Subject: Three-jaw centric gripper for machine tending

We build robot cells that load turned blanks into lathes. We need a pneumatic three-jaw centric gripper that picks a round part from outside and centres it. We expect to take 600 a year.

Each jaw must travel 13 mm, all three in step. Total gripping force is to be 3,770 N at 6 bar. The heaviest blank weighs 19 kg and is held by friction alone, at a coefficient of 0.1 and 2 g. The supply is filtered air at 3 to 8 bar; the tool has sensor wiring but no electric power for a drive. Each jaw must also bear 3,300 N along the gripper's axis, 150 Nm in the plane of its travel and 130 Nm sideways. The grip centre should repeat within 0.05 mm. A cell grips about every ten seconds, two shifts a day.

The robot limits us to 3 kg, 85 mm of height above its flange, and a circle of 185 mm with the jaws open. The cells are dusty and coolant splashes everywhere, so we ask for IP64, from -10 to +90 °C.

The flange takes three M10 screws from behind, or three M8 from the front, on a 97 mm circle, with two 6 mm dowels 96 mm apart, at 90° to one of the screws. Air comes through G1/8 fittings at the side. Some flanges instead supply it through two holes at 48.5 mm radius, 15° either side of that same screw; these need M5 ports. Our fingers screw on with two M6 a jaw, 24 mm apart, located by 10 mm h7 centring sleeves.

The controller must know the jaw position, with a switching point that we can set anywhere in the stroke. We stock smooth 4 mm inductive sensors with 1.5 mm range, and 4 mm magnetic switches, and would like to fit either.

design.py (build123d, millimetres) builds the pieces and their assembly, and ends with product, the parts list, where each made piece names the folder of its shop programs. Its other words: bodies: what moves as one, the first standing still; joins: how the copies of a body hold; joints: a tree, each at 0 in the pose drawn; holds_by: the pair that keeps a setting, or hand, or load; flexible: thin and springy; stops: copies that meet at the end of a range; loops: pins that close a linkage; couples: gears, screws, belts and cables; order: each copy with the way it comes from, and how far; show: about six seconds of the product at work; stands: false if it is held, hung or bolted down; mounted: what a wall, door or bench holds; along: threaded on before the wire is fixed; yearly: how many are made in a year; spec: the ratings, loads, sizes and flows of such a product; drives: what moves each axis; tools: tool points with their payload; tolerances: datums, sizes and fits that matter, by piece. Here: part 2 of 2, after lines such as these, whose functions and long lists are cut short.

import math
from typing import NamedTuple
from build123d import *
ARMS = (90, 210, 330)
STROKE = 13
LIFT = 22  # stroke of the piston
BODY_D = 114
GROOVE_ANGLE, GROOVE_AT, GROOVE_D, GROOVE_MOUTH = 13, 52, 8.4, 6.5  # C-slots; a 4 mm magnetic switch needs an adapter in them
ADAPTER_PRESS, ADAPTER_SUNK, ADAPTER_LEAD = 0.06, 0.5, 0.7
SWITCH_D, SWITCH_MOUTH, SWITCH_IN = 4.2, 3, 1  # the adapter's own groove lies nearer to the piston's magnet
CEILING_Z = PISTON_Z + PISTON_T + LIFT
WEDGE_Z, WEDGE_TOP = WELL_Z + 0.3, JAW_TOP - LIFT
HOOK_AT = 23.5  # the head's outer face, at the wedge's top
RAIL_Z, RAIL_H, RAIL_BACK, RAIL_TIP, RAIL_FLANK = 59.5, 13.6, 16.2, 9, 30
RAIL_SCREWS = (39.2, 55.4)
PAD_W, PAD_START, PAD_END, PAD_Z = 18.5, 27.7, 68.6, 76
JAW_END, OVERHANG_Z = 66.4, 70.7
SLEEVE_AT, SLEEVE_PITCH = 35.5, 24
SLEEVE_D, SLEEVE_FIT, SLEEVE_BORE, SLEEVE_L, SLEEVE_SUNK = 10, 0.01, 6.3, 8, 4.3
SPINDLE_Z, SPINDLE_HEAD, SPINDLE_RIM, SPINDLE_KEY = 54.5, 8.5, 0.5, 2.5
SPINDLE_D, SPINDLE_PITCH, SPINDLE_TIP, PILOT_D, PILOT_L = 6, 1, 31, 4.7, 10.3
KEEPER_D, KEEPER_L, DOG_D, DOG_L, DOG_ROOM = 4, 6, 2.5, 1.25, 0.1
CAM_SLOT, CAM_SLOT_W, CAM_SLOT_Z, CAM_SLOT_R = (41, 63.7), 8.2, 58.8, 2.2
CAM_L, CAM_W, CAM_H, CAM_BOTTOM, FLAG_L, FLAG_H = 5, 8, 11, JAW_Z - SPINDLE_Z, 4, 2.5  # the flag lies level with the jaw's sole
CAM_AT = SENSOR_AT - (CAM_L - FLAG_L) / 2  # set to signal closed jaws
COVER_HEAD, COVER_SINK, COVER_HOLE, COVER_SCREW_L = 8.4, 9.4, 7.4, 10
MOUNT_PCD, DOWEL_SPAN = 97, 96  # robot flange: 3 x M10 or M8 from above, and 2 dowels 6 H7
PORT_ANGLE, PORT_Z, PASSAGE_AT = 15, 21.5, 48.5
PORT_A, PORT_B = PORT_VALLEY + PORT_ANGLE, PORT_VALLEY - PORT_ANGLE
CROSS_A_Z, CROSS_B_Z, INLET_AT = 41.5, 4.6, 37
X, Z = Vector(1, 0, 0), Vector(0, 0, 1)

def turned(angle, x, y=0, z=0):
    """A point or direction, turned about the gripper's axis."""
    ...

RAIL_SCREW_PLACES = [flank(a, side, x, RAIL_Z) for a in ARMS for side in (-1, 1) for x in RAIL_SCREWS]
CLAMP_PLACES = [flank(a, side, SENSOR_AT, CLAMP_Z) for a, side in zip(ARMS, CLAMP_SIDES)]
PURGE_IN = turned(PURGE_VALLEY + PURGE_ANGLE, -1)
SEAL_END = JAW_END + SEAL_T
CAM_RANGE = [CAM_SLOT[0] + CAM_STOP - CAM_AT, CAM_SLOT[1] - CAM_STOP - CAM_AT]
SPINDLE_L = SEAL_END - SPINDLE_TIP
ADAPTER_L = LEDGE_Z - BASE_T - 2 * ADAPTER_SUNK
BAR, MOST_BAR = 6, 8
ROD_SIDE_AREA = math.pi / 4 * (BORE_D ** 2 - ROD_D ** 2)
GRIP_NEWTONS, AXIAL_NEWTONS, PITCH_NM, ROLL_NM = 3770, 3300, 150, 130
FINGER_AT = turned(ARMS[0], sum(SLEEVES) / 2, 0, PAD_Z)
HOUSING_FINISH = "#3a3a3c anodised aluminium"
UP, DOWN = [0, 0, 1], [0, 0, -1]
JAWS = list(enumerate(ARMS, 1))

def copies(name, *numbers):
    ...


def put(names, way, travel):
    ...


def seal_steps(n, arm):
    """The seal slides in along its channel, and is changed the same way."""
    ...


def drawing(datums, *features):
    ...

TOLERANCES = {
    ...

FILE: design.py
    "Slot adapter": drawing([[0, (GROOVE_D + SWITCH_D) / 4, ADAPTER_L]], {"at": [-(GROOVE_D + ADAPTER_PRESS) / 2, 0, ADAPTER_L / 2], "size": "js9"}),
}

product = {
    "name": "Pneumatic three-jaw centric gripper",
    "yearly": 600,
    "pieces": {
        "Housing": {"folder": "housing", "material": "aluminium 7075-T6", "finish": HOUSING_FINISH},
        "Base cover": {"folder": "base_cover", "material": "aluminium 7075-T6", "finish": HOUSING_FINISH},
        "Piston": {"folder": "piston", "material": "aluminium 7075-T6", "finish": HOUSING_FINISH},
        "Guide ring": {"folder": "guide_ring", "material": "acetal (POM)", "finish": "white plastic", "flexible": True},
        "Wedge hook": {"folder": "wedge_hook", "material": "case-hardening steel 16MnCr5", "finish": "chrome"},
        "Jaw": {"folder": "jaw", "material": "case-hardening steel 16MnCr5", "finish": "#46464a black chrome"},
        "Jaw seal": {"folder": "jaw_seal", "material": "rubber NBR", "finish": "#0078b8 rubber"},
        "Guide rail": {"folder": "guide_rail", "material": "stainless steel 420", "finish": "stainless steel"},
        "Centring sleeve": {"folder": "centring_sleeve", "material": "stainless steel 420", "finish": "stainless steel"},
        "Switch cam": {"folder": "switch_cam", "material": "free-cutting steel 11SMnPb30", "finish": "blackened steel",
                       "threads": [{"male": False, "d": SPINDLE_D, "pitch": SPINDLE_PITCH, "from": [-CAM_L / 2, 0, 0], "to": [CAM_L / 2, 0, 0]}]},
        "Cam spindle": {"folder": "cam_spindle", "material": "stainless steel 303", "finish": "stainless steel",
                        "threads": [{"male": True, "d": SPINDLE_D, "pitch": SPINDLE_PITCH, "from": [0, 0, PILOT_L - SPINDLE_L], "to": [0, 0, CAM_SLOT[1] - SEAL_END]}]},
        "Sensor holder": {"folder": "sensor_holder", "material": "acetal (POM)", "finish": "black plastic"},
        "Slot adapter": {"folder": "slot_adapter", "material": "acetal (POM)", "finish": "black plastic"},
        "Centre cover": {"folder": "centre_cover", "material": "stainless steel 304", "finish": "polished stainless steel"},
        "Cover gasket": {"folder": "cover_gasket", "material": "rubber NBR", "finish": "black rubber"},
        # Cover, rail and base screws and the piston bolt go in with thread lock, at 1, 9, 4.8 and 20 N m.
        "Cover screw": {"bought": "six-lobe countersunk screw ISO 14581 M4x10, A2", "material": "stainless steel", "finish": "stainless steel", "grams": 1.3,
                        "threads": [{"male": True, "d": 4, "pitch": 0.7, "from": [0, 0, 2 - COVER_SINK / 2], "to": [0, 0, -COVER_SCREW_L]}]},
        "Rail screw": {"bought": "ISO4762 M6x16", "finish": "zinc steel"},
        "Base screw": {"bought": "ISO10642 M5x16", "finish": "zinc steel"},
        "Piston bolt": {"bought": "ISO10642 M8x20", "finish": "zinc steel"},
        # The keeper goes in with thread lock until it touches, and is backed off a sixth of a turn.
        "Keeper screw": {"bought": "set screw with dog point ISO 4028 M4x6, 45H", "material": "steel, class 45H", "finish": "blackened steel", "grams": 0.4,
                         "threads": [{"male": True, "d": KEEPER_D, "pitch": 0.7, "from": [0, 0, 0], "to": [0, 0, 2 - KEEPER_L]}]},
        "Magnet": {"bought": "piston magnet ring 76 x 67 x 2.5, plastic-bonded neodymium, magnetised along, 120 C", "material": "plastic-bonded neodymium", "finish": "dark grey plastic", "grams": 14},
        "Piston seal": {"bought": "X-ring seal AS568-151, 75.87 x 2.62, NBR 70", "material": "rubber NBR", "finish": "black rubber", "grams": 1.8},
        "Rod O-ring": {"bought": "ORING 9x1", "material": "rubber NBR"},
        "Base O-ring": {"bought": "ORING 81x1.5", "material": "rubber NBR"},
        "Passage O-ring": {"bought": "ORING 5x1.5", "material": "rubber NBR"},
        "Rod seal": {"bought": "pneumatic rod lip seal 16 x 20 x 2.4, NBR u-cup, 12 bar", "material": "rubber NBR", "finish": "black rubber", "grams": 0.3},
        "Port plug": {"bought": "ISO4026 M5x4"},  # set in with thread sealant
        "Passage plug": {"bought": "ISO4026 M4x4"},  # set in with thread sealant
        "Clamp screw": {"bought": "ISO4026 M4x6"},
    },
    "bodies": {
        "housing": ["Housing-1"],
        "piston": ["Piston-1", "Wedge hook-1", "Piston bolt-1", "Rod O-ring-1", "Piston seal-1", "Guide ring-1", "Magnet-1"],
        **{f"jaw {n}": [f"Jaw-{n}", f"Jaw seal-{n}", f"Keeper screw-{n}", *copies("Centring sleeve", 2 * n - 1, 2 * n)] for n, _ in JAWS},
        **{f"spindle {n}": [f"Cam spindle-{n}"] for n, _ in JAWS},
        **{f"cam {n}": [f"Switch cam-{n}"] for n, _ in JAWS},
    },
    "joins": [
        *[[f"Sensor holder-{n}", "Housing-1", "press"] for n, _ in JAWS],
        *[[name, "Housing-1", "press"] for name in copies("Slot adapter", 1, 2)],
        ["Guide ring-1", "Piston-1", "snap"],
        ["Magnet-1", "Piston-1", "glue"],
        ["Cover gasket-1", "Centre cover-1", "glue"],
        *[[f"Centring sleeve-{2 * n - k}", f"Jaw-{n}", "rests"] for n, _ in JAWS for k in (0, 1)],  # a slip fit that the screwed-on finger keeps in
    ],
    "joints": [
        {"name": "piston", "type": "slide", "on": "housing", "moves": "piston", "at": [0, 0, CEILING_Z], "axis": UP, "range": [0, LIFT]},
        *[{"name": f"jaw {n}", "type": "slide", "on": "housing", "moves": f"jaw {n}", "at": turned(arm, sum(RAIL_SCREWS) / 2, 0, RAIL_Z), "axis": turned(arm, 1), "range": [0, STROKE]} for n, arm in JAWS],
        # The switching point is set with a key; the seal under the spindle's head keeps the setting.
        *[{"name": f"cam setting {n}", "type": "hinge", "on": f"jaw {n}", "moves": f"spindle {n}", "at": turned(arm, JAW_END, 0, SPINDLE_Z), "axis": turned(arm, -1),
           "range": [end * 360 / SPINDLE_PITCH for end in CAM_RANGE], "holds_by": [f"Jaw seal-{n}", f"Cam spindle-{n}"]} for n, arm in JAWS],
        *[{"name": f"cam {n}", "type": "slide", "on": f"jaw {n}", "moves": f"cam {n}", "at": turned(arm, CAM_AT, 0, SPINDLE_Z), "axis": turned(arm, 1), "range": CAM_RANGE} for n, arm in JAWS],
    ],
    "couples": [{"follows": f"cam {n}", "drive": f"cam setting {n}", "ratio": SPINDLE_PITCH / 360, "between": [f"Switch cam-{n}", f"Cam spindle-{n}"]} for n, _ in JAWS],
    "loops": [{"type": "slot", "between": [f"jaw {n}", "piston"], "at": turned(arm, HOOK_AT, 0, (WEDGE_Z + WEDGE_TOP) / 2), "axis": turned(arm, 0, 1),
               "along": turned(arm, -STROKE, 0, LIFT).normalized()} for n, arm in JAWS],
    "stops": [{"joint": "piston", "at": 0, "between": ["Piston-1", "Base cover-1"]}, {"joint": "piston", "at": LIFT, "between": ["Piston-1", "Housing-1"]}],
    # The only supply is air, 3 to 8 bar from an outside 5/2 valve: port A closes, port B opens. There is no cable and no board.
    # The ratings are those of closing, at 6 and 8 bar; opening is 4% stronger
    "drives": [{"joint": "piston", "by": ["Housing-1", "Piston-1"], "rated": round(ROD_SIDE_AREA * BAR / 10), "peak": round(ROD_SIDE_AREA * MOST_BAR / 10), "speed": 100, "brake": False}],
    # The payload is what the grip holds at a friction of 0.1 and 2 g; it hangs on three fingers, not on one jaw
    "tools": [{"on": "Jaw-1", "at": FINGER_AT, "payload_kg": 19}],
    # The rings on piston and spigot are stretched into their grooves, and the rod seal is folded into its own
    "order": [
        {"put": ["Housing-1"]},
        put("Rod seal-1", DOWN, 40),
        put(copies("Sensor holder", 1, 2, 3), UP, 40),
        put(copies("Slot adapter", 1, 2), UP, 50),
        *[put(f"Clamp screw-{n}", -way, 40) for n, (_, way) in enumerate(CLAMP_PLACES, 1)],
        put("Port plug-3", -PURGE_IN, 20),
        put("Passage plug-1", turned(PORT_A, 1), 15),
        # Upside down: the wedge is held by its rod, each bare jaw slides down its hook until its pad stands on the bench, and the housing comes down over them.
        {"group": "wedge unit", "steps": [{"put": ["Wedge hook-1"]}, *[put(f"Jaw-{n}", turned(arm, STROKE, 0, -LIFT).normalized(), 45) for n, arm in JAWS],
                                          put(copies("Switch cam", 1, 2, 3), DOWN, 20)]},
        put("@wedge unit", UP, 70),
        *[put(copies("Guide rail", 2 * n - 1, 2 * n), turned(arm, 1), 65) for n, arm in JAWS],
        *[put(f"Rail screw-{n}", -way, 25) for n, (_, way) in enumerate(RAIL_SCREW_PLACES, 1)],
        {"group": "piston unit", "steps": [{"put": ["Piston-1"]}, put("Magnet-1", UP, 10), put("Piston seal-1", DOWN, 15), put("Guide ring-1", DOWN, 15)]},
        put("Rod O-ring-1", DOWN, 10),
        put("@piston unit", DOWN, 20),
        put("Piston bolt-1", DOWN, 25),
        put(copies("Passage O-ring", 1, 2), DOWN, 10),
        {"group": "base unit", "steps": [{"put": ["Base cover-1"]}, put("Base O-ring-1", UP, 10), put(copies("Port plug", 1, 2), DOWN, 10), put("Passage plug-2", turned(PORT_B, 1), 15)]},
        put("@base unit", DOWN, 20),
        put(copies("Base screw", *range(1, 7)), DOWN, 25),
        *[step for n, arm in JAWS for step in seal_steps(n, arm)],
        {"group": "cover unit", "steps": [{"put": ["Centre cover-1"]}, put("Cover gasket-1", DOWN, 10)]},
        put("@cover unit", UP, 15),
        put(copies("Cover screw", 1, 2, 3), UP, 20),
        put(copies("Centring sleeve", *range(1, 7)), UP, 15),
    ],
    "show": [{"move": {"piston": LIFT}, "seconds": 1.2}, {"move": {"piston": LIFT / 4}, "seconds": 1}, {"move": {"piston": LIFT / 4}, "seconds": 0.8},
             {"move": {"piston": LIFT}, "seconds": 1}, {"move": {"piston": 0}, "seconds": 1.2}, {"move": {"piston": 0}, "seconds": 0.8}],
    "tolerances": TOLERANCES,
    "stands": False,
    "mounted": ["Base cover-1"],  # it lies on the robot's flange, whose screws pass through it into the housing
    "spec": {
        "grams": 2700, "size": [None, None, PAD_Z - SLEEVE_SUNK + SLEEVE_L], "ip": 64, "celsius": [-10, 90],
        "mates": [["Housing-1", "M10"], ["Housing-1", f"PCD {MOUNT_PCD}"], ["Housing-1", "G1/8"], ["Jaw-1", "M6"], ["Jaw-1", f"holes {SLEEVE_PITCH}"]],
        # The grip is the sum of three jaws, each with a third of it
        "work": [{"drive": "piston", "by": "fluid", "out": "jaw 1", "travel": STROKE, "newtons": GRIP_NEWTONS, "rated": round(ROD_SIDE_AREA * BAR / 10)}],
        "loads": [{"in": "Housing-1", "bar": MOST_BAR}, {"on": "Jaw-1", "newtons": AXIAL_NEWTONS, "way": DOWN, "at": FINGER_AT},
                  *[{"on": "Jaw-1", "newtons": round(GRIP_NEWTONS / 3), "way": turned(ARMS[0] + angle, 1), "at": FINGER_AT + Z * round(3000 * moment / GRIP_NEWTONS)}
                    for angle, moment in ((0, PITCH_NM), (90, ROLL_NM))]],
        "flows": [{"of": "air", "bar": BAR, "in": turned(PORT_A, BODY_D / 2 - 3, 0, PORT_Z), "out": turned(PORT_A, INLET_AT, 0, CEILING_Z - 3), "bore": 3},
                  {"of": "air", "bar": BAR, "in": turned(PORT_B, BODY_D / 2 - 3, 0, PORT_Z), "out": turned(PORT_B, INLET_AT, 0, CROSS_B_Z + 0.5), "bore": 2}],
    },
}
